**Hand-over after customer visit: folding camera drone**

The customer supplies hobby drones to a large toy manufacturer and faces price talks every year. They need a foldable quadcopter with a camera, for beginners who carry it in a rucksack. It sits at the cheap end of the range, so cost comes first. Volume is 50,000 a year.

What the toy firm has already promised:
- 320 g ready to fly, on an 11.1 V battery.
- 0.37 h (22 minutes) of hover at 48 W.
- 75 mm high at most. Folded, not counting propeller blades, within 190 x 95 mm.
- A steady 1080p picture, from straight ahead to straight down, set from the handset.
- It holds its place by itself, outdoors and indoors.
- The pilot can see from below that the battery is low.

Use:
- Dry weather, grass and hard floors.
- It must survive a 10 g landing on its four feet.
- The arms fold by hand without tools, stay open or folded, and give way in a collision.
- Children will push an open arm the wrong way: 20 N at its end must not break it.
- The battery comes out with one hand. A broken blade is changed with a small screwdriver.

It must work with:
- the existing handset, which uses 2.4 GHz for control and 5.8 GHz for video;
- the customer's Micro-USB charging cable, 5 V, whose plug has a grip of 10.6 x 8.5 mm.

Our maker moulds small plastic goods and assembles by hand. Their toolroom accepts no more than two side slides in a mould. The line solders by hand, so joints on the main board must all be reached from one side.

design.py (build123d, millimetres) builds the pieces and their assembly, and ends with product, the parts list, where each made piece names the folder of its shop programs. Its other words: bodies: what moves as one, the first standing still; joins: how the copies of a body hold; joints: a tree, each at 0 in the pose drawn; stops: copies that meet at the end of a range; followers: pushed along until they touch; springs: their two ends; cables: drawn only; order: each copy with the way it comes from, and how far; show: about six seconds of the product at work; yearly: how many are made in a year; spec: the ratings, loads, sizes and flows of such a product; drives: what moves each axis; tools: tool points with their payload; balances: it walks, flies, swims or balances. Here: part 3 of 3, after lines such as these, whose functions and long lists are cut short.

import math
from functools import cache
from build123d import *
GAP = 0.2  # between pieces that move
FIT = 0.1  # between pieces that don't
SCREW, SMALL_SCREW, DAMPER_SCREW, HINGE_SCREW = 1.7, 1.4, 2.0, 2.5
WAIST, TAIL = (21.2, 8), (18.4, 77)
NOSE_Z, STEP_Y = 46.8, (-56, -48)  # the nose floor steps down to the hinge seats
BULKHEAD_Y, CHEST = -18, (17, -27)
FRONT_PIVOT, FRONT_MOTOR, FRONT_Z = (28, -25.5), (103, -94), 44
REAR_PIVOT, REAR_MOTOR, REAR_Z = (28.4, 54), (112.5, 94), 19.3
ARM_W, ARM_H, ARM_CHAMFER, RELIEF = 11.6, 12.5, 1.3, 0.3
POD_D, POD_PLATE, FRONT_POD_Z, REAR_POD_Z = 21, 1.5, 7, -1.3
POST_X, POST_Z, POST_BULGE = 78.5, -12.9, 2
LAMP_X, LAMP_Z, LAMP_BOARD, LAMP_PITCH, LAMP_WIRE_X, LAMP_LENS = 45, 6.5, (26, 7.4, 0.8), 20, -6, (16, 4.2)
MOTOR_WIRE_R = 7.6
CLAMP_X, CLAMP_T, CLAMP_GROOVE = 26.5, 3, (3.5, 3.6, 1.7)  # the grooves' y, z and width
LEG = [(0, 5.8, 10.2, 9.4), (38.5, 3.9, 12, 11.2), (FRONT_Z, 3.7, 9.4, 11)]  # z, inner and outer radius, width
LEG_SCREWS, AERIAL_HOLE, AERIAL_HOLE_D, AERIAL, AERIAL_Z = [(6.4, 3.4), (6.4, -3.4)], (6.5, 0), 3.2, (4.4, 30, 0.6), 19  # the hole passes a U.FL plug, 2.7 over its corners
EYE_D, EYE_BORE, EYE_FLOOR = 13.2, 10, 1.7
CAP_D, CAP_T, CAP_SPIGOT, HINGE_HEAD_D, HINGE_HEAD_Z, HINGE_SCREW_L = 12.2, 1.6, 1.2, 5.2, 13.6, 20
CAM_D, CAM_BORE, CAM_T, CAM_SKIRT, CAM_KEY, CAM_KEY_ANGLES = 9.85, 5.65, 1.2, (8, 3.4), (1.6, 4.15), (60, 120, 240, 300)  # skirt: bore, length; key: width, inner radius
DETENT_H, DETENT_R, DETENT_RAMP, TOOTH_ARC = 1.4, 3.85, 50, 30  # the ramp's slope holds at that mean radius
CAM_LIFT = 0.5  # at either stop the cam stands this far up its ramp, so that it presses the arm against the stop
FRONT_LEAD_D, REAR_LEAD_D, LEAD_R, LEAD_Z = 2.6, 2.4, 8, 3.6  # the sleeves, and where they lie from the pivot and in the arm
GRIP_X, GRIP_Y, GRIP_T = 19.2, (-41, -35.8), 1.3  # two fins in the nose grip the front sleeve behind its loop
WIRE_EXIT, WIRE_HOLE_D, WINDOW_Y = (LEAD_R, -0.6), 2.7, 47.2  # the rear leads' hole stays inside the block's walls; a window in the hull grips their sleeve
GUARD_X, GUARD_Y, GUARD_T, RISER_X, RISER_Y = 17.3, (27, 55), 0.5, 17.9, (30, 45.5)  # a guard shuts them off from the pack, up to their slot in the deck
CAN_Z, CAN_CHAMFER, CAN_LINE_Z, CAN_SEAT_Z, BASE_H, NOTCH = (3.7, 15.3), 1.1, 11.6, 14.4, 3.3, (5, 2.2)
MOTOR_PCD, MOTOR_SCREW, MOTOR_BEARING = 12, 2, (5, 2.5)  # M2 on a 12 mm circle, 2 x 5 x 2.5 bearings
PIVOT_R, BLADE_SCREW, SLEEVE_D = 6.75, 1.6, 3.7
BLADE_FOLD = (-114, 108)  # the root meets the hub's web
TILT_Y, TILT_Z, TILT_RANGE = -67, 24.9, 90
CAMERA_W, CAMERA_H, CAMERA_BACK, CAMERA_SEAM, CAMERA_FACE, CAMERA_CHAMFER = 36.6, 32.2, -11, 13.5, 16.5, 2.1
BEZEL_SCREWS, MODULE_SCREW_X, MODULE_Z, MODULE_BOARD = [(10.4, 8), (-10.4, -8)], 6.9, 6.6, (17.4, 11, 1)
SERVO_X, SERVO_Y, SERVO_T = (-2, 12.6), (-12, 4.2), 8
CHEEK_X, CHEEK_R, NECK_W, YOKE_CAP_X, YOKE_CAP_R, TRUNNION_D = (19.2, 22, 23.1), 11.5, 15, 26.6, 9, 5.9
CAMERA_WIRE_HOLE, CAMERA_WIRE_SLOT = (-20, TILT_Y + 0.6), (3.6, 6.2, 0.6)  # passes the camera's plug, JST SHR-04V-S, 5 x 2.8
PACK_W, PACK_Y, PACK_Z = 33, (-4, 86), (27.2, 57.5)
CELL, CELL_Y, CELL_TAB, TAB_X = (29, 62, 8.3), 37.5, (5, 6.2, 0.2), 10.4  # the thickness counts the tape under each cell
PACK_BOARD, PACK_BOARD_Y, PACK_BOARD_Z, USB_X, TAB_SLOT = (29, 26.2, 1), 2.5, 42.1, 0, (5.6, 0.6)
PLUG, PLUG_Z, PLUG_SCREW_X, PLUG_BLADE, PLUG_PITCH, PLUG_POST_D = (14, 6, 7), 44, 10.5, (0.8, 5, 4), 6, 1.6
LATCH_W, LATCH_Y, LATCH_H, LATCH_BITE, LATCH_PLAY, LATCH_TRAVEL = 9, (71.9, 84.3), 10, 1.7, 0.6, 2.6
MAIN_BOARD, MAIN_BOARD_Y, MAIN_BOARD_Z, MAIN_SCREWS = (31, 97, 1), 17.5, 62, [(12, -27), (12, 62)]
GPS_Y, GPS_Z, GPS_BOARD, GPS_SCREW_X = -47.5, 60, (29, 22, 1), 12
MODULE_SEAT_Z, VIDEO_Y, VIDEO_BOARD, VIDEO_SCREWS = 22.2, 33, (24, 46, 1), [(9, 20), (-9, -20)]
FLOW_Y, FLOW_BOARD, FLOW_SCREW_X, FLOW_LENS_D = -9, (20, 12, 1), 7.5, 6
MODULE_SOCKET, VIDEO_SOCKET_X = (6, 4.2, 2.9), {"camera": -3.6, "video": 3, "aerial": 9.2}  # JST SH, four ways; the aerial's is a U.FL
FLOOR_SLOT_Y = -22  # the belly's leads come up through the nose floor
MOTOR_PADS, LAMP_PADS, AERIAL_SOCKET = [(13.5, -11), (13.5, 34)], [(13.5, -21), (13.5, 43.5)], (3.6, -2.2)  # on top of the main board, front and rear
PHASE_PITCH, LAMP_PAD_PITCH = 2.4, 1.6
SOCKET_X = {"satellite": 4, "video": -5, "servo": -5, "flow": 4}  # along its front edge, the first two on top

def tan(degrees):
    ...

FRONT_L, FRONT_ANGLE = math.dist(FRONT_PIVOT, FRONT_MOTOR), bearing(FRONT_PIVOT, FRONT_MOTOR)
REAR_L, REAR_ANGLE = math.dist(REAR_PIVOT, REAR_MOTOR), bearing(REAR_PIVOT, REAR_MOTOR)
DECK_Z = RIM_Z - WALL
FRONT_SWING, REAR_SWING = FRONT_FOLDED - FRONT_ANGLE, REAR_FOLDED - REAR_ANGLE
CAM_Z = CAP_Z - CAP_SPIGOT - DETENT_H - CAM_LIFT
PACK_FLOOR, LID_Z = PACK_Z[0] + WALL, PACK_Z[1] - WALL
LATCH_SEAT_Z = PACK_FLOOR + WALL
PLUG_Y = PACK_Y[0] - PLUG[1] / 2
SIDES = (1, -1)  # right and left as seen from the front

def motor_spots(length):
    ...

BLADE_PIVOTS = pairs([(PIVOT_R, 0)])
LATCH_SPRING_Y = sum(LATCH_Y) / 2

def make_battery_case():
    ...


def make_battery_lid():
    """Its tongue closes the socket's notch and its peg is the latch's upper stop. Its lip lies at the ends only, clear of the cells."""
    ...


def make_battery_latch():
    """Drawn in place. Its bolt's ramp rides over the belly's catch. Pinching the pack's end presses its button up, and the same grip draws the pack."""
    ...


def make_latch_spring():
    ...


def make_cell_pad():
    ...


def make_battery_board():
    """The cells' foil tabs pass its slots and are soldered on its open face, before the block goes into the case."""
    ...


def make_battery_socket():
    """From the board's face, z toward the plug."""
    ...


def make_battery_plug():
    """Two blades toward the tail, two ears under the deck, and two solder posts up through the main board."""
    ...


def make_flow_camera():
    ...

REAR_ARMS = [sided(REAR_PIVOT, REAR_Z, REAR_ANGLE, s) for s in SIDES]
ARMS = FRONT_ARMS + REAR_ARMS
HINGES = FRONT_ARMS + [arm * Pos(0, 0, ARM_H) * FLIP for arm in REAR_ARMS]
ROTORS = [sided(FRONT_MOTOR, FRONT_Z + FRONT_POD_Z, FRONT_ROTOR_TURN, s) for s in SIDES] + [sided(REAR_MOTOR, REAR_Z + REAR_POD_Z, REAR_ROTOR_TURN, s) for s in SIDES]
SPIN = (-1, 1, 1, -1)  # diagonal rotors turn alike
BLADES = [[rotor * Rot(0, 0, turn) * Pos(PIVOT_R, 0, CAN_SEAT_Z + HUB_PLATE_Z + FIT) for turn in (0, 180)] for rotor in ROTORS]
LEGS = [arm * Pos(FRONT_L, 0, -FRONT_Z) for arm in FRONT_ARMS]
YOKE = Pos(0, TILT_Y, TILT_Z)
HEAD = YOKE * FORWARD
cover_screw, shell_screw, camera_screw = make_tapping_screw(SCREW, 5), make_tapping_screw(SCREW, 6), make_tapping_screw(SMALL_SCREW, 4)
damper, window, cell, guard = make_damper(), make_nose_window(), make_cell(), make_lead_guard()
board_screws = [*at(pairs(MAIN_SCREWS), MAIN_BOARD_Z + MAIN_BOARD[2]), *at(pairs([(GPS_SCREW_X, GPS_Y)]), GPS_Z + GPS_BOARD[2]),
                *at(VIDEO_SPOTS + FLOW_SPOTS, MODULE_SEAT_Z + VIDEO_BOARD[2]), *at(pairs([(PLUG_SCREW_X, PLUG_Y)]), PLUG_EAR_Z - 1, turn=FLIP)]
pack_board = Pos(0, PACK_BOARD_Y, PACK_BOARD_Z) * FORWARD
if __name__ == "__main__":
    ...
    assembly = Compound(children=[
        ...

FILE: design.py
        Pos(0, FLOW_Y, MODULE_SEAT_Z) * make_flow_camera(),  # Flow camera-1
        Pos(0, PLUG_Y, PLUG_Z) * make_battery_plug(),  # Battery plug-1
        *[p * cover_screw for p in board_screws],  # Board screw
        Pos() * make_battery_case(),  # Battery case-1
        Pos() * make_battery_lid(),  # Battery lid-1
        Pos() * make_battery_latch(),  # Battery latch-1
        Pos(0, LATCH_SPRING_Y, LATCH_SEAT_Z) * make_latch_spring(),  # Latch spring-1
        *[Pos(0, CELL_Y, PACK_FLOOR + k * CELL[2]) * cell for k in range(3)],  # Cell
        Pos(0, CELL_Y, PACK_FLOOR + 3 * CELL[2]) * make_cell_pad(),  # Cell pad-1
        pack_board * make_battery_board(),  # Battery board-1
        pack_board * Pos(0, PLUG_Z - PACK_BOARD_Z, PACK_BOARD[2]) * make_battery_socket(),  # Battery socket-1
    ])


# ================================================================ Product
GREY, SILVER, BLACK = "#8f9092 plastic", "#d9dadc paint", "#26272a plastic"
MOTOR, SERVO = "brushless outrunner motor 1406, 1500 rpm/V, 11.1 V 27 W", "micro servo 2 g, 5 V, 200:1 gears with potentiometer"


def made(name, material, finish):
    return {name: {"folder": name.lower().replace(" ", "_"), "material": material, "finish": finish}}


def tapped(spots, d, pitch, z0, z1):
    return [{"male": False, "d": d, "pitch": pitch, "from": [*p, z0], "to": [*p, z1]} for p in spots]


PIECES = {}
for names, material, finish in (
        (["Frame", "Belly cover", "Front arm right", "Front arm left", "Rear arm right", "Rear arm left", "Front arm cover", "Rear arm cover", "Leg", "Leg panel", "Battery case", "Battery lid", "Damper plate"], "ABS", GREY),
        (["Top shell"], "ABS", "#a6a7a9 plastic"),
        (["Nose panel", "Yoke", "Drive cap", "Idle cap", "Camera bezel"], "ABS", SILVER), (["Camera housing"], "ABS", "#3c3d40 plastic"),
        (["Light strip"], "PC", "#22c52a plastic"), (["Nose window"], "PC", "#5c5d60 plastic"), (["Lamp lens"], "PC", "#e8ece8 plastic"), (["Faceplate"], "acrylic", "#303134 plastic"),
        (["Propeller hub", "Propeller cap"], "PA6-GF30", BLACK), (["Blade CW", "Blade CCW"], "PA6-GF30", "#3c3d40 plastic"),
        (["Hinge cap", "Rear hinge cap"], "PA6-GF30", GREY), (["Lead guard"], "PC", BLACK), (["Cell pad"], "foam", "black rubber"),
        (["Hinge cam", "Battery latch"], "acetal (POM)", "#6d6e70 plastic"), (["Damper", "Power key", "Cable clamp"], "silicone", "black rubber"),
        (["Hinge spring"], "spring steel", "blackened steel"), (["Latch spring"], "stainless steel 304", "stainless steel"), (["Main board", "Lamp board", "Battery board"], "FR4", "green")):
    for name in names:
        PIECES |= made(name, material, finish)
PIECES |= {
    "Motor stator": {"bought": MOTOR, "material": "aluminium", "finish": "#d9dadc paint", "grams": 6.2, "threads": tapped(motor_spots(0), MOTOR_SCREW, 0.4, 0, BASE_H)},
    "Motor bearing": {"bought": MOTOR, "material": "steel", "finish": "steel", "grams": 0.2},
    "Motor rotor": {"bought": MOTOR, "material": "aluminium", "finish": "#d9dadc paint", "grams": 6.4, "threads": tapped(BLADE_PIVOTS, BLADE_SCREW, 0.35, CAN_SEAT_Z, 12)},
    "Servo case": {"bought": SERVO, "material": "ABS", "finish": "#24408e plastic", "grams": 2.1},
    "Servo output": {"bought": SERVO, "material": "acetal (POM)", "finish": "white plastic", "grams": 0.1},
    "Camera module": {"bought": "camera module 1080p with 120 degree lens, 3.3 V 0.4 W", "material": "glass", "finish": "#0c0e10 plastic", "grams": 2.2},
    "Satellite receiver": {"bought": "GPS and GLONASS receiver module with compass and 18 mm patch, 5 V 0.2 W", "material": "FR4", "finish": "#c9b79c plastic", "grams": 8},
    "Video module": {"bought": "5.8 GHz WiFi video module with heat spreader, 5 V 2 W", "material": "FR4", "finish": "aluminium", "grams": 7},
    "Flow camera": {"bought": "optical flow camera module, 3.3 V 0.1 W", "material": "FR4", "finish": "black plastic", "grams": 1},
    "Battery plug": {"bought": "battery blade connector, 2 poles 25 A, male with ears and solder posts", "material": "PA6", "finish": "black plastic", "grams": 1.6},
    "Battery socket": {"bought": "battery blade connector, 2 poles 25 A, female for a board", "material": "PA6", "finish": "black plastic", "grams": 1.1},
    "Aerial": {"bought": "printed meander dipole antenna 2.4 and 5.8 GHz with coaxial lead and U.FL plug", "material": "FR4", "finish": "black plastic", "grams": 0.3},
    "Cell": {"bought": "lithium polymer pouch cell 3.7 V 1600 mAh 15C", "material": "aluminium", "finish": "aluminium", "grams": 29},
    **{name: {"bought": f"TAPPING {SCREW}x5"} for name in ("Cover screw", "Lamp screw", "Board screw", "Strap screw")},
    **{name: {"bought": f"TAPPING {SCREW}x6"} for name in ("Shell screw", "Leg screw")},
    **{name: {"bought": f"TAPPING {SMALL_SCREW}x4"} for name in ("Camera screw", "Cap screw")},
    "Hinge screw": {"bought": f"TAPPING {HINGE_SCREW}x{HINGE_SCREW_L}"}, "Damper screw": {"bought": "TAPPING 2x8"},
    "Motor screw": {"bought": "ISO7045 M2x4 with locking patch"}, "Blade screw": {"bought": "ISO7045 M1.6x10 with locking patch", "finish": "blackened steel"},
}


CORNERS = ["front right", "front left", "rear right", "rear left"]
ARM_PIECES = ["Front arm right-1", "Front arm left-1", "Rear arm right-1", "Rear arm left-1"]
COVERS = ["Front arm cover-1", "Front arm cover-2", "Rear arm cover-1", "Rear arm cover-2"]
CAP_PIECES = ["Hinge cap-1", "Hinge cap-2", "Rear hinge cap-1", "Rear hinge cap-2"]
BLADE_PIECES = [["Blade CW-1", "Blade CW-2"], ["Blade CCW-1", "Blade CCW-2"], ["Blade CCW-3", "Blade CCW-4"], ["Blade CW-3", "Blade CW-4"]]
UP, DOWN, AHEAD, ASTERN, RIGHT, LEFT = [0, 0, 1], [0, 0, -1], [0, -1, 0], [0, 1, 0], [1, 0, 0], [-1, 0, 0]
FOLDS = [FRONT_SWING] * 2 + [-REAR_SWING] * 2
FOLD_AXES = [UP, DOWN, DOWN, UP]
STOWED_TURN = [-20] * 2 + [43] * 2  # the rotors' angles at which the folded blades lie clear of the body
RATED_TORQUE, PEAK_TORQUE, TOP_RPM = 0.017, 0.025, 11500


def copies(name, first, last):
    return [f"{name}-{k}" for k in range(first, last + 1)]


def share(name, k, each=1):
    """The copies of a piece that belong to corner k."""
    return copies(name, k * each + 1, (k + 1) * each)


def spot(place, x=0, y=0, z=0):
    return list((place * Pos(x, y, z)).position)


def way(place, x, y, z):
    return list(Vector(spot(place, x, y, z)) - place.position)


def stowed(k):
    """Both blades of corner k folded to one side."""
    return {f"{CORNERS[k]} rotor": STOWED_TURN[k], f"{CORNERS[k]} blade 1": -90, f"{CORNERS[k]} blade 2": 90}


def put(names, side=None, travel=30, **more):
    return {"put": [names] if isinstance(names, str) else names, **({"from": side, "travel": travel} if side else {}), **more}


BODIES = {"body": ["Frame-1"]}
JOINS, JOINTS, STOPS, FOLLOWERS, SPRINGS, DRIVES, ARM_STEPS, CAP_STEPS, PROPELLER_STEPS = [], [], [], [], [], [], [], [], []
for k, corner in enumerate(CORNERS):
    arm, fold, rotor, cam, front = f"{corner} arm", f"{corner} fold", f"{corner} rotor", f"{corner} cam", k < 2
    one = lambda name: f"{name}-{k + 1}"
    (outward, inward), axis = (UP, DOWN) if front else (DOWN, UP), [0, 0, SPIN[k]]
    motor = [one("Motor stator"), *share("Motor bearing", k, 2), one("Motor rotor")]
    BODIES[arm] = [ARM_PIECES[k], COVERS[k], *share("Cover screw", k, 4), one("Lamp lens"), one("Lamp board"), one("Lamp screw"), one("Cable clamp"), one("Hinge spring"), *motor[:3], *share("Motor screw", k, 4),
                   *([one("Leg"), one("Leg panel"), one("Aerial"), *share("Leg screw", k, 2)] if front else [])]
    BODIES[rotor] = [one("Motor rotor"), one("Propeller hub"), one("Propeller cap"), *share("Blade screw", k, 2)]
    BODIES[cam] = [one("Hinge cam")]
    JOINS += [[one("Lamp lens"), COVERS[k], "glue"], *([[one("Leg panel"), one("Leg"), "glue"], [one("Aerial"), one("Leg panel"), "glue"]] if front else [])]
    first = stowed(k) | (stowed(k + 2) | {f"{CORNERS[k + 2]} fold": FOLDS[k + 2]} if front else {})  # the lower arms fold before the upper ones
    JOINTS += [{"name": fold, "type": "hinge", "on": "body", "moves": arm, "at": spot(HINGES[k]), "axis": FOLD_AXES[k], "range": [0, FOLDS[k]], "after": first, "lifted": True, "holds_by": [one("Hinge cam"), CAP_PIECES[k]]},
               {"name": cam, "type": "slide", "on": arm, "moves": cam, "at": spot(HINGES[k]), "axis": inward, "range": [0, DETENT_H - CAM_LIFT + FIT]},
               {"name": rotor, "type": "hinge", "on": arm, "moves": rotor, "at": spot(ROTORS[k]), "axis": axis}]
    STOPS += [{"joint": fold, "at": 0, "between": [ARM_PIECES[k], "Frame-1"]}, {"joint": fold, "at": FOLDS[k], "between": [ARM_PIECES[k], "Frame-1" if front else "Belly cover-1"]}]
    FOLLOWERS.append({"joint": cam, "between": [one("Hinge cam"), CAP_PIECES[k]], "toward": -1})
    SPRINGS.append({"copy": one("Hinge spring"), "from": [arm, spot(HINGES[k], z=EYE_FLOOR)], "to": [cam, spot(HINGES[k], z=CAM_Z - CAM_T)]})
    DRIVES.append({"joint": rotor, "by": [one("Motor stator"), one("Motor rotor")], "rated": RATED_TORQUE, "peak": PEAK_TORQUE, "speed": 6 * TOP_RPM})
    for n, (piece, place) in enumerate(zip(BLADE_PIECES[k], BLADES[k]), 1):
        name = f"{corner} blade {n}"
        BODIES[name] = [piece]
        JOINTS.append({"name": name, "type": "hinge", "on": rotor, "moves": name, "at": spot(place), "axis": axis, "range": list(BLADE_FOLD), "holds_by": "load"})
        STOPS += [{"joint": name, "at": end, "between": [piece, one("Propeller hub")]} for end in BLADE_FOLD]
    panel = {"group": f"{corner} panel", "steps": [put(one("Leg panel")), put(one("Aerial"), way(ARMS[k], -1, 0, 0), 10)]}
    leg_steps = [{"group": f"{corner} leg", "steps": [put(one("Leg")), panel, put(f"@{corner} panel", way(ARMS[k], 1, 0, 0), 10)]}, put(f"@{corner} leg", DOWN, 10), put(share("Leg screw", k, 2), UP, 10)]
    ARM_STEPS += [[{"group": arm, "steps": [put(ARM_PIECES[k]), put(motor, UP), put(share("Motor screw", k, 4), DOWN), put(one("Lamp board"), DOWN), put(one("Lamp screw"), DOWN), put(one("Cable clamp"), DOWN),
                                            {"group": f"{corner} cover", "steps": [put(COVERS[k]), put(one("Lamp lens"), UP, 10), *(leg_steps if front else [])]},
                                            put(f"@{corner} cover", DOWN), put(share("Cover screw", k, 4), DOWN)]}, put(f"@{arm}", outward)]]
    CAP_STEPS += [[put(name, outward) for name in (one("Hinge spring"), one("Hinge cam"), CAP_PIECES[k], one("Hinge screw"), one("Strap screw"))]]
    PROPELLER_STEPS += [put(one("Propeller hub"), UP, 15), put(BLADE_PIECES[k], UP, 15), put(one("Propeller cap"), UP, 15), put(share("Blade screw", k, 2), UP, 15)]

BODIES |= {"camera": ["Camera housing-1", "Camera bezel-1", "Faceplate-1", "Camera module-1", "Servo case-1", *copies("Camera screw", 1, 4)],
           "battery": ["Battery case-1", "Battery lid-1", *copies("Cell", 1, 3), "Cell pad-1", "Battery board-1", "Battery socket-1", "Latch spring-1"], "latch": ["Battery latch-1"]}
JOINS += [["Light strip-1", "Top shell-1", "glue"], ["Nose window-1", "Nose panel-1", "glue"], ["Nose window-2", "Nose panel-1", "glue"], ["Faceplate-1", "Camera bezel-1", "glue"],
          ["Battery lid-1", "Battery case-1", "weld"], ["Battery socket-1", "Battery board-1", "solder"], ["Battery plug-1", "Main board-1", "solder"],
          *([cell, "Battery board-1", "solder"] for cell in copies("Cell", 1, 3)), *([guard, "Frame-1", "glue"] for guard in copies("Lead guard", 1, 2)),
          ["Cell-1", "Battery case-1", "glue"], ["Cell-2", "Cell-1", "glue"], ["Cell-3", "Cell-2", "glue"], ["Cell pad-1", "Cell-3", "glue"]]
JOINTS += [{"name": "camera tilt", "type": "hinge", "on": "body", "moves": "camera", "at": spot(YOKE), "axis": RIGHT, "range": [0, TILT_RANGE]},
           {"name": "battery", "type": "slide", "on": "body", "moves": "battery", "at": [0, PACK_Y[0], PLUG_Z], "axis": ASTERN, "range": [0, TAIL[1] - PACK_Y[0] + 4], "comes_out": True,
            "after": {"latch": LATCH_TRAVEL}, "holds_by": ["Battery latch-1", "Belly cover-1"]},
           {"name": "latch", "type": "slide", "on": "battery", "moves": "latch", "at": [0, LATCH_SPRING_Y, LATCH_SEAT_Z], "axis": UP, "range": [0, LATCH_TRAVEL]}]

STOPS += [{"joint": "battery", "at": 0, "between": ["Battery socket-1", "Battery plug-1"]},
          {"joint": "latch", "at": 0, "between": ["Battery latch-1", "Battery case-1"]}, {"joint": "latch", "at": LATCH_TRAVEL, "between": ["Battery latch-1", "Battery lid-1"]}]
SPRINGS.append({"copy": "Latch spring-1", "from": ["latch", [0, LATCH_SPRING_Y, LATCH_SEAT_Z]], "to": ["battery", [0, LATCH_SPRING_Y, LID_Z]]})
DRIVES.append({"joint": "camera tilt", "by": ["Servo output-1", "Servo case-1"], "rated": 0.012, "peak": 0.025, "speed": 40})

ORDER = [
    put("Frame-1"), *ARM_STEPS[0], *CAP_STEPS[0], *ARM_STEPS[1], *CAP_STEPS[1],
    put(copies("Damper", 1, 4), UP, 20), put("Damper plate-1", UP, 20),
    {"group": "camera head", "steps": [
        put("Yoke-1"),
        {"group": "camera", "steps": [
            put("Camera housing-1"), put(["Servo case-1", "Servo output-1"], AHEAD),
            {"group": "bezel", "steps": [put("Camera bezel-1"), put("Camera module-1", ASTERN, 30), put(copies("Camera screw", 3, 4), ASTERN, 20), put("Faceplate-1", AHEAD, 10)]},
            put("@bezel", AHEAD), put(copies("Camera screw", 1, 2), ASTERN, 10)]},
        put("@camera", DOWN, 40), put("Drive cap-1", RIGHT, 15), put("Idle cap-1", LEFT, 15), put("Cap screw-1", RIGHT, 10), put("Cap screw-2", LEFT, 10)]},
    put("@camera head", DOWN, 20), put(copies("Damper screw", 1, 2), UP, 20),
    put("Battery plug-1", DOWN), put(copies("Board screw", 11, 12), DOWN), *ARM_STEPS[2], *ARM_STEPS[3],
    *(put(f"Lead guard-{k}", path=[[-side, 0, 0], [0, 0, -30]]) for k, side in enumerate(SIDES, 1)),
    # The belly lies beside the frame while its four leads are plugged in; their loops are then drawn up into the open nose
    {"group": "belly", "steps": [put("Belly cover-1"), put(["Video module-1", "Flow camera-1"], UP, 15), put(copies("Board screw", 7, 10), UP, 15)]},
    put("@belly", DOWN), put(copies("Shell screw", 5, 8), DOWN, 20), *CAP_STEPS[2], *CAP_STEPS[3],
    # Posts and leads are soldered, and the aerial is plugged in, from above; the front sockets are filled before the receiver goes in
    put("Main board-1", UP, 10), put(copies("Board screw", 1, 4), UP, 10), put("Satellite receiver-1", UP, 10), put(copies("Board screw", 5, 6), UP, 10),
    {"group": "nose", "steps": [put("Nose panel-1"), put(copies("Nose window", 1, 2), AHEAD, 10)]}, put("@nose", UP, 20), put("Power key-1", UP, 10),
    {"group": "top", "steps": [put("Top shell-1"), put("Light strip-1", DOWN, 15)]}, put("@top", UP, 20), put(copies("Shell screw", 1, 4), DOWN, 45),
    {"group": "battery", "steps": [
        put("Battery case-1"),
        {"group": "cell block", "steps": [
            put("Cell-1"), put("Cell-2", UP), put("Cell-3", UP), put("Cell pad-1", UP),
            {"group": "battery board", "steps": [put("Battery board-1"), put("Battery socket-1", AHEAD, 10)]}, put("@battery board", AHEAD, 10)]},
        put("@cell block", UP, 35), put("Battery latch-1", UP, 35), put("Latch spring-1", UP), put("Battery lid-1", UP, 30)]},
    # The pack goes in last but for the propellers; its bolt rides up over the catch and drops behind it
    put("@battery", ASTERN, 90), *PROPELLER_STEPS]

# Rails: the pack gives 11.1 V, 10 A at full power and 16 A for seconds, through a 20 A fuse, its protection switch and a 25 A blade connector, whose posts stand in the main board.
# Behind the main switch, that board steps it down to 5 V, 2 A and to 3.3 V, 0.6 A.
# Motors: each takes 2.7 A, 3.9 A at peak, from its own 10 A bridge by three 26 AWG cores, and is commutated from its back-EMF. A shunt limits each bridge to 5 A, and a stall shuts it off.
# Lamps: 5 V, 20 mA by two cores each, switched on the main board. Tilt servo: 5 V, 0.3 A and a pulse by three cores.
# Satellite receiver and compass: 5 V, serial and I2C. Flow camera: 3.3 V and serial. Video module: 5 V, 0.5 A and serial; it feeds the camera by its own lead.
# Aerials: 2.4 GHz in the right leg to the main board's 20 dBm amplifier, 5.8 GHz in the left leg to the video module.
# Stop: the power key at the tail, held for 3 s, opens the main switch without the processor's help, and so cuts all four bridges; the drone then draws some microamperes.
PHASE_D, SIGNAL_D, COAX_D = 0.85, 0.5, 0.8
PHASES, PAIR, SERVO_CORES, SERIAL = ["black"] * 3, ["red", "black"], ["brown", "red", "orange"], ["red", "black", "white", "yellow"]


def lay(radius, *runs):
    """A path as (body, point, heading, across). Its runs are (body, place, corners); a corner is rounded to radius, or to its own fourth number."""
    corners = [(body, (place * Pos(*p[:3])).position, (*p, radius)[3]) for body, place, points in runs for p in points]
    legs = [b[1] - a[1] for a, b in zip(corners, corners[1:])]
    across = Plane((0, 0, 0), z_dir=legs[0]).x_dir
    path = [(*corners[0][:2], legs[0], across)]
    for (body, corner, r), before, after in zip(corners[1:], legs, legs[1:]):
        bend = before.get_angle(after)
        path.append((body, corner - before.normalized() * r * tan(bend / 2), before, across))
        across = across.rotate(Axis((0, 0, 0), before.cross(after)), bend)
        path.append((body, corner + after.normalized() * r * tan(bend / 2), after, across))
    return [*path, (*corners[-1][:2], legs[-1], across)]


def strand(path, off=0.0, turn=0.0):
    """The points of a core that lies off the path's middle, so many degrees round it."""
    return [[body, list(p + across.rotate(Axis((0, 0, 0), heading), turn) * off), list(heading.normalized())] for body, p, heading, across in path]


def bundle(d, count, *runs):
    """Cores of one diameter laid round a common path, whose corners are rounded to three times the bundle."""
    spread = d / 2 / math.sin(math.pi / count) if count > 1 else 0
    path = lay(3 * (d + 2 * spread), *runs)
    return [strand(path, spread, 360 * n / count) for n in range(count)]


def cable(d, colour, through):
    return {"d": d, "finish": f"{colour} rubber", "through": through}


def harness(d, colours, *runs):
    return [cable(d, colour, through) for colour, through in zip(colours, bundle(d, len(colours), *runs))]


def sleeved(d, colours, starts, sleeve, places, ends):
    """Cores that come from starts, pass the sleeve at their (offset, turn) places, and go on by their own runs."""
    return [cable(d, colour, start + strand(sleeve, *place) + bundle(d, 1, end)[0]) for colour, start, place, end in zip(colours, starts, places, ends)]


def in_body(points, side=1):
    return "body", Location(), [(side * x, *rest) for x, *rest in points]


def in_arm(k, points):
    return f"{CORNERS[k]} arm", ARMS[k], [(x, y * SIDES[k % 2], *rest) for x, y, *rest in points]


def clamped(way, rise=0.0):
    """Into and out of the cable clamp's groove on one side."""
    return [(x, way * CLAMP_GROOVE[0], CLAMP_GROOVE[1] + rise) for x in (CLAMP_X + CLAMP_T + 1.5, CLAMP_X - 4.5)]


def front_sleeve(k):
    """Round the eye in its groove, through a loop that rolls up as the folding eye takes 18 mm, and between the fins to the board."""
    z, loop_y, grip_y, loop_z = FRONT_Z + LEAD_Z, BULKHEAD_Y - 1.4, GRIP_Y[1] - 2.4, FRONT_Z + LEAD_Z + 7.8
    groove = [(LEAD_R, -LEAD_R, LEAD_Z, LEAD_R - GAP), (-LEAD_R * tan(22.5), -LEAD_R, LEAD_Z, LEAD_R - GAP)]
    return lay(3.7, in_arm(k, [(15, 3.1, LEAD_Z), (LEAD_R, 3.1, LEAD_Z, 3), *groove]),
               in_body([(GRIP_X + 0.5, loop_y, z), (GRIP_X, loop_y, loop_z), (GRIP_X, grip_y, loop_z), (GRIP_X, grip_y, OVER_BOARD + GAP), (GRIP_X - 0.3, grip_y + 5, OVER_BOARD + GAP)], SIDES[k]))


def rear_sleeve(k):
    """Up through the arm's roof, loosely round the hub, where the block takes its slack, and through the hull's window."""
    return lay(4, in_arm(k + 2, [(15, WIRE_EXIT[1], LEAD_Z), (*WIRE_EXIT, LEAD_Z), (*WIRE_EXIT, ARM_H + 5, 3)]),
               in_body([(36.2, 46.2, 36.8), (29.5, 46, 35.2), (25, WINDOW_Y, 33.4), (20.2, WINDOW_Y, 36.6)], SIDES[k]))


def over_deck(pad, lane, side):
    """From the front sleeve along the board's edge, and down onto a pad."""
    return in_body([(lane, BOARD_EDGE_Y + 3, OVER_BOARD + GAP), (lane, pad[1] - 3, OVER_BOARD + GAP), (*pad, ON_BOARD)], side)


def up_duct(pad, lane, side):
    """From the rear sleeve up behind the guard, through the deck, and over the board's edge onto a pad."""
    (x, y), top = pad, ON_BOARD + 1.1
    duct = [(RISER_X + 0.3, WINDOW_Y + lane, 40.5), (RISER_X + GAP, WINDOW_Y + lane, 43), (RISER_X, y, DECK_Z - 2)]
    return in_body([*duct, (RISER_X, y, top, 3 * PHASE_D), (x + 0.7, y, top), (x - 0.3, y, ON_BOARD)], side)


def up_cheek(y):
    """Through the idle trunnion, up the yoke's left cheek, into the nose and past the dampers."""
    x, lane = 0.8 - CHEEK_X[1], CAMERA_WIRE_HOLE[0] + 0.4
    return [(x, TILT_Y + y, TILT_Z), (x, TILT_Y + y, NOSE_Z - 1), (lane, TILT_Y + y, 53.5 - y), (lane, STEP_Y[0] + 3.4, 53.5 - y)]


def to_socket(name, z):
    """Round to a socket at the main board's front edge."""
    return [(SOCKET_X[name], BOARD_EDGE_Y - 4.2, 55), (SOCKET_X[name], BOARD_EDGE_Y - 4.2, z), (SOCKET_X[name], BOARD_EDGE_Y, z)]


def service_loop(x):
    """A loop in the nose that lets the belly down by 35 mm, and the way through the nose floor."""
    return [(x, -49, 55), (x, -49, 46.6), (x, FLOOR_SLOT_Y, 46.6), (x, FLOOR_SLOT_Y, PACK_Z[0] + 2)]


def to_video(name, x):
    """By its loop and under the pack to a socket of the video module."""
    edge, socket_x = VIDEO_Y - VIDEO_BOARD[1] / 2, VIDEO_SOCKET_X[name]
    return [*service_loop(x), (x, FLOW_Y - 1, PACK_Z[0] + 2), (socket_x, PACK_Y[0], MODULE_LEAD_Z + 0.8), (socket_x, edge - 5, MODULE_LEAD_Z), (socket_x, edge + 1.5, MODULE_LEAD_Z)]


BOARD_EDGE_Y, ON_BOARD, UNDER_BOARD = MAIN_BOARD_Y - MAIN_BOARD[1] / 2, MAIN_BOARD_Z + MAIN_BOARD[2] + GAP, MAIN_BOARD_Z - 1.4
OVER_BOARD, MODULE_LEAD_Z = ON_BOARD + 1.2, MODULE_SEAT_Z + VIDEO_BOARD[2] + MODULE_SOCKET[2] / 2
PHASE_PADS = [[(x, y + (n - 1) * PHASE_PITCH) for n in range(3)] for x, y in MOTOR_PADS]
LAMP_PAIRS = [[(x, y + s * LAMP_PAD_PITCH / 2) for s in SIDES] for x, y in LAMP_PADS]
CABLES = []
for k, side in enumerate(SIDES):
    front, rear, lamp_z = front_sleeve(k), rear_sleeve(k), LAMP_Z - LAMP_BOARD[2] - 0.5
    lamp_end = lambda way: [(LAMP_X + LAMP_WIRE_X, 0, lamp_z), (LAMP_X + LAMP_WIRE_X - 2.5, way * 3, lamp_z), *clamped(way, 0.35)]
    front_x, rear_x, aerial_x = FRONT_L - MOTOR_WIRE_R, REAR_L + MOTOR_WIRE_R, FRONT_L + AERIAL_HOLE[0]
    front_motor = [(front_x, 0, FRONT_POD_Z + 2.2), (front_x, 0, 2.2, 4.9), (70, 3.4, 3.4), clamped(1)[1]]
    rear_motor = [(rear_x, 0, REAR_POD_Z + 2.2), (rear_x, 0, -7.6), (POST_X + 0.7, 0, -7.6), (POST_X + 0.7, 0, 4.6), (68, -3.4, 3.6), clamped(-1)[1]]
    aerial = [(aerial_x + 2.6, 0, AERIAL_Z + 4 - FRONT_Z), (aerial_x, 0, -12), (aerial_x, 0, 3.6), (front_x, -1.7, 3.6), (70, -3.5, 3.4), clamped(-1, -0.5)[1]]
    to_radio = [(15, -28, 66), (6, -20, 67), (AERIAL_SOCKET[0], AERIAL_SOCKET[1] - 5, 66), (*AERIAL_SOCKET, OVER_BOARD)]
    to_belly = [(-17.2, -30.5, 64), (-17, -28, 60), (-15, -33, 57), (-4, -38, 56), *to_video("aerial", 4.8)]
    CABLES += [cable(FRONT_LEAD_D, "black", strand(front)), cable(REAR_LEAD_D, "black", strand(rear))]
    CABLES += sleeved(PHASE_D, PHASES, bundle(PHASE_D, 3, in_arm(k, front_motor)), front, [(0.6, 0), (0.6, 90), (0.6, 180)], [over_deck(pad, 16.8 + 0.9 * n, side) for n, pad in enumerate(PHASE_PADS[0])])
    CABLES += sleeved(SIGNAL_D, PAIR, bundle(SIGNAL_D, 2, in_arm(k, lamp_end(-1))), front, [(0.87, 45), (0.87, 225)], [over_deck(pad, 15.9 - 0.6 * n, side) for n, pad in enumerate(LAMP_PAIRS[0])])
    CABLES += sleeved(COAX_D, ["grey"], bundle(COAX_D, 1, in_arm(k, aerial)), front, [(0.6, 270)], [in_body(to_radio if side > 0 else to_belly)])
    CABLES += sleeved(PHASE_D, PHASES, bundle(PHASE_D, 3, in_arm(k + 2, rear_motor)), rear, [(0.49, 120 * n) for n in range(3)], [up_duct(pad, 0.9 * n - 1.5, side) for n, pad in enumerate(PHASE_PADS[1])])
    CABLES += sleeved(SIGNAL_D, PAIR, bundle(SIGNAL_D, 2, in_arm(k + 2, lamp_end(1))), rear, [(0.77, 60), (0.77, 180)], [up_duct(pad, 1.6 - 0.6 * n, side) for n, pad in enumerate(LAMP_PAIRS[1])])
CABLES += harness(SIGNAL_D, SERIAL, ("camera", HEAD, [(-3, 3, MODULE_Z - MODULE_BOARD[2]), (-5, 3, 0.7), (-12, 0, 0.7)]), in_body([*up_cheek(-0.7), (-8, -52, 54), (-8, -37, 54), (-3.6, -37, 55), *to_video("camera", -3.6)]))
CABLES += harness(SIGNAL_D, SERVO_CORES, ("camera", HEAD, [(SERVO_X[0], 2, -2), (-7, 2, -2), (-12, 0, -0.7)]), in_body([*up_cheek(0.7), (-7, -52, 51), (-7, -42, 51), *to_socket("servo", UNDER_BOARD)]))
CABLES += harness(SIGNAL_D, [*SERIAL, "green", "blue"], in_body([(SOCKET_X["satellite"], GPS_Y + GPS_BOARD[1] / 2 - 1, GPS_Z + GPS_BOARD[2] + 0.6), (SOCKET_X["satellite"], BOARD_EDGE_Y - 2, OVER_BOARD),
                                                                 (SOCKET_X["satellite"], BOARD_EDGE_Y, OVER_BOARD)]))
CABLES += harness(SIGNAL_D, SERIAL, in_body([(0, FLOW_Y - FLOW_BOARD[1] / 2 + 1.5, MODULE_LEAD_Z), (0, FLOOR_SLOT_Y, MODULE_LEAD_Z), *service_loop(-0.6)[-2::-1], *to_socket("flow", UNDER_BOARD)]))
CABLES += harness(SIGNAL_D, SERIAL, in_body([*reversed(to_video("video", 2.2)), *to_socket("video", OVER_BOARD)]))


def flying(turns, stow=False):
    return {f"{corner} rotor": 360 * turns + stow * STOWED_TURN[k] for k, corner in enumerate(CORNERS)}


def blades(share):
    return {f"{corner} blade {n}": share * angle for corner in CORNERS for n, angle in ((1, -90), (2, 90))}


def arms(first, share):
    return {f"{CORNERS[k]} fold": share * FOLDS[k] for k in (first, first + 1)}


SHOW = [{"move": flying(3) | {"camera tilt": TILT_RANGE}, "seconds": 1.5, "steady": True}, {"move": flying(6, True) | {"camera tilt": 0}, "seconds": 1.5, "steady": True},
        *({"move": move, "seconds": 0.7} for move in (blades(1), arms(2, 1), arms(0, 1), arms(0, 0), arms(2, 0), blades(0)))]
LANDING = 8  # newtons on each foot at 10 g
LOADS = [{"on": "Leg-1", "newtons": LANDING, "way": UP, "at": spot(LEGS[0], LEG[0][2] - 2)}, {"on": "Rear arm right-1", "newtons": LANDING, "way": UP, "at": spot(REAR_ARMS[0], REAR_L, POD_D / 2 - 1, -REAR_Z)}]
product = {
    "name": "Folding camera quadcopter", "yearly": 50000, "balances": True,
    "pieces": PIECES, "bodies": BODIES, "joins": JOINS, "joints": JOINTS, "stops": STOPS, "followers": FOLLOWERS, "springs": SPRINGS, "drives": DRIVES, "cables": CABLES, "order": ORDER,
    "tools": [{"on": "Camera module-1", "at": spot(HEAD, z=CAMERA_FACE), "payload_kg": 0}],
    "show": SHOW,
    "spec": {"grams": 320, "size": [None, None, 75], "volts": 11.1, "watts": 48, "run_hours": 0.37, "loads": LOADS},
}
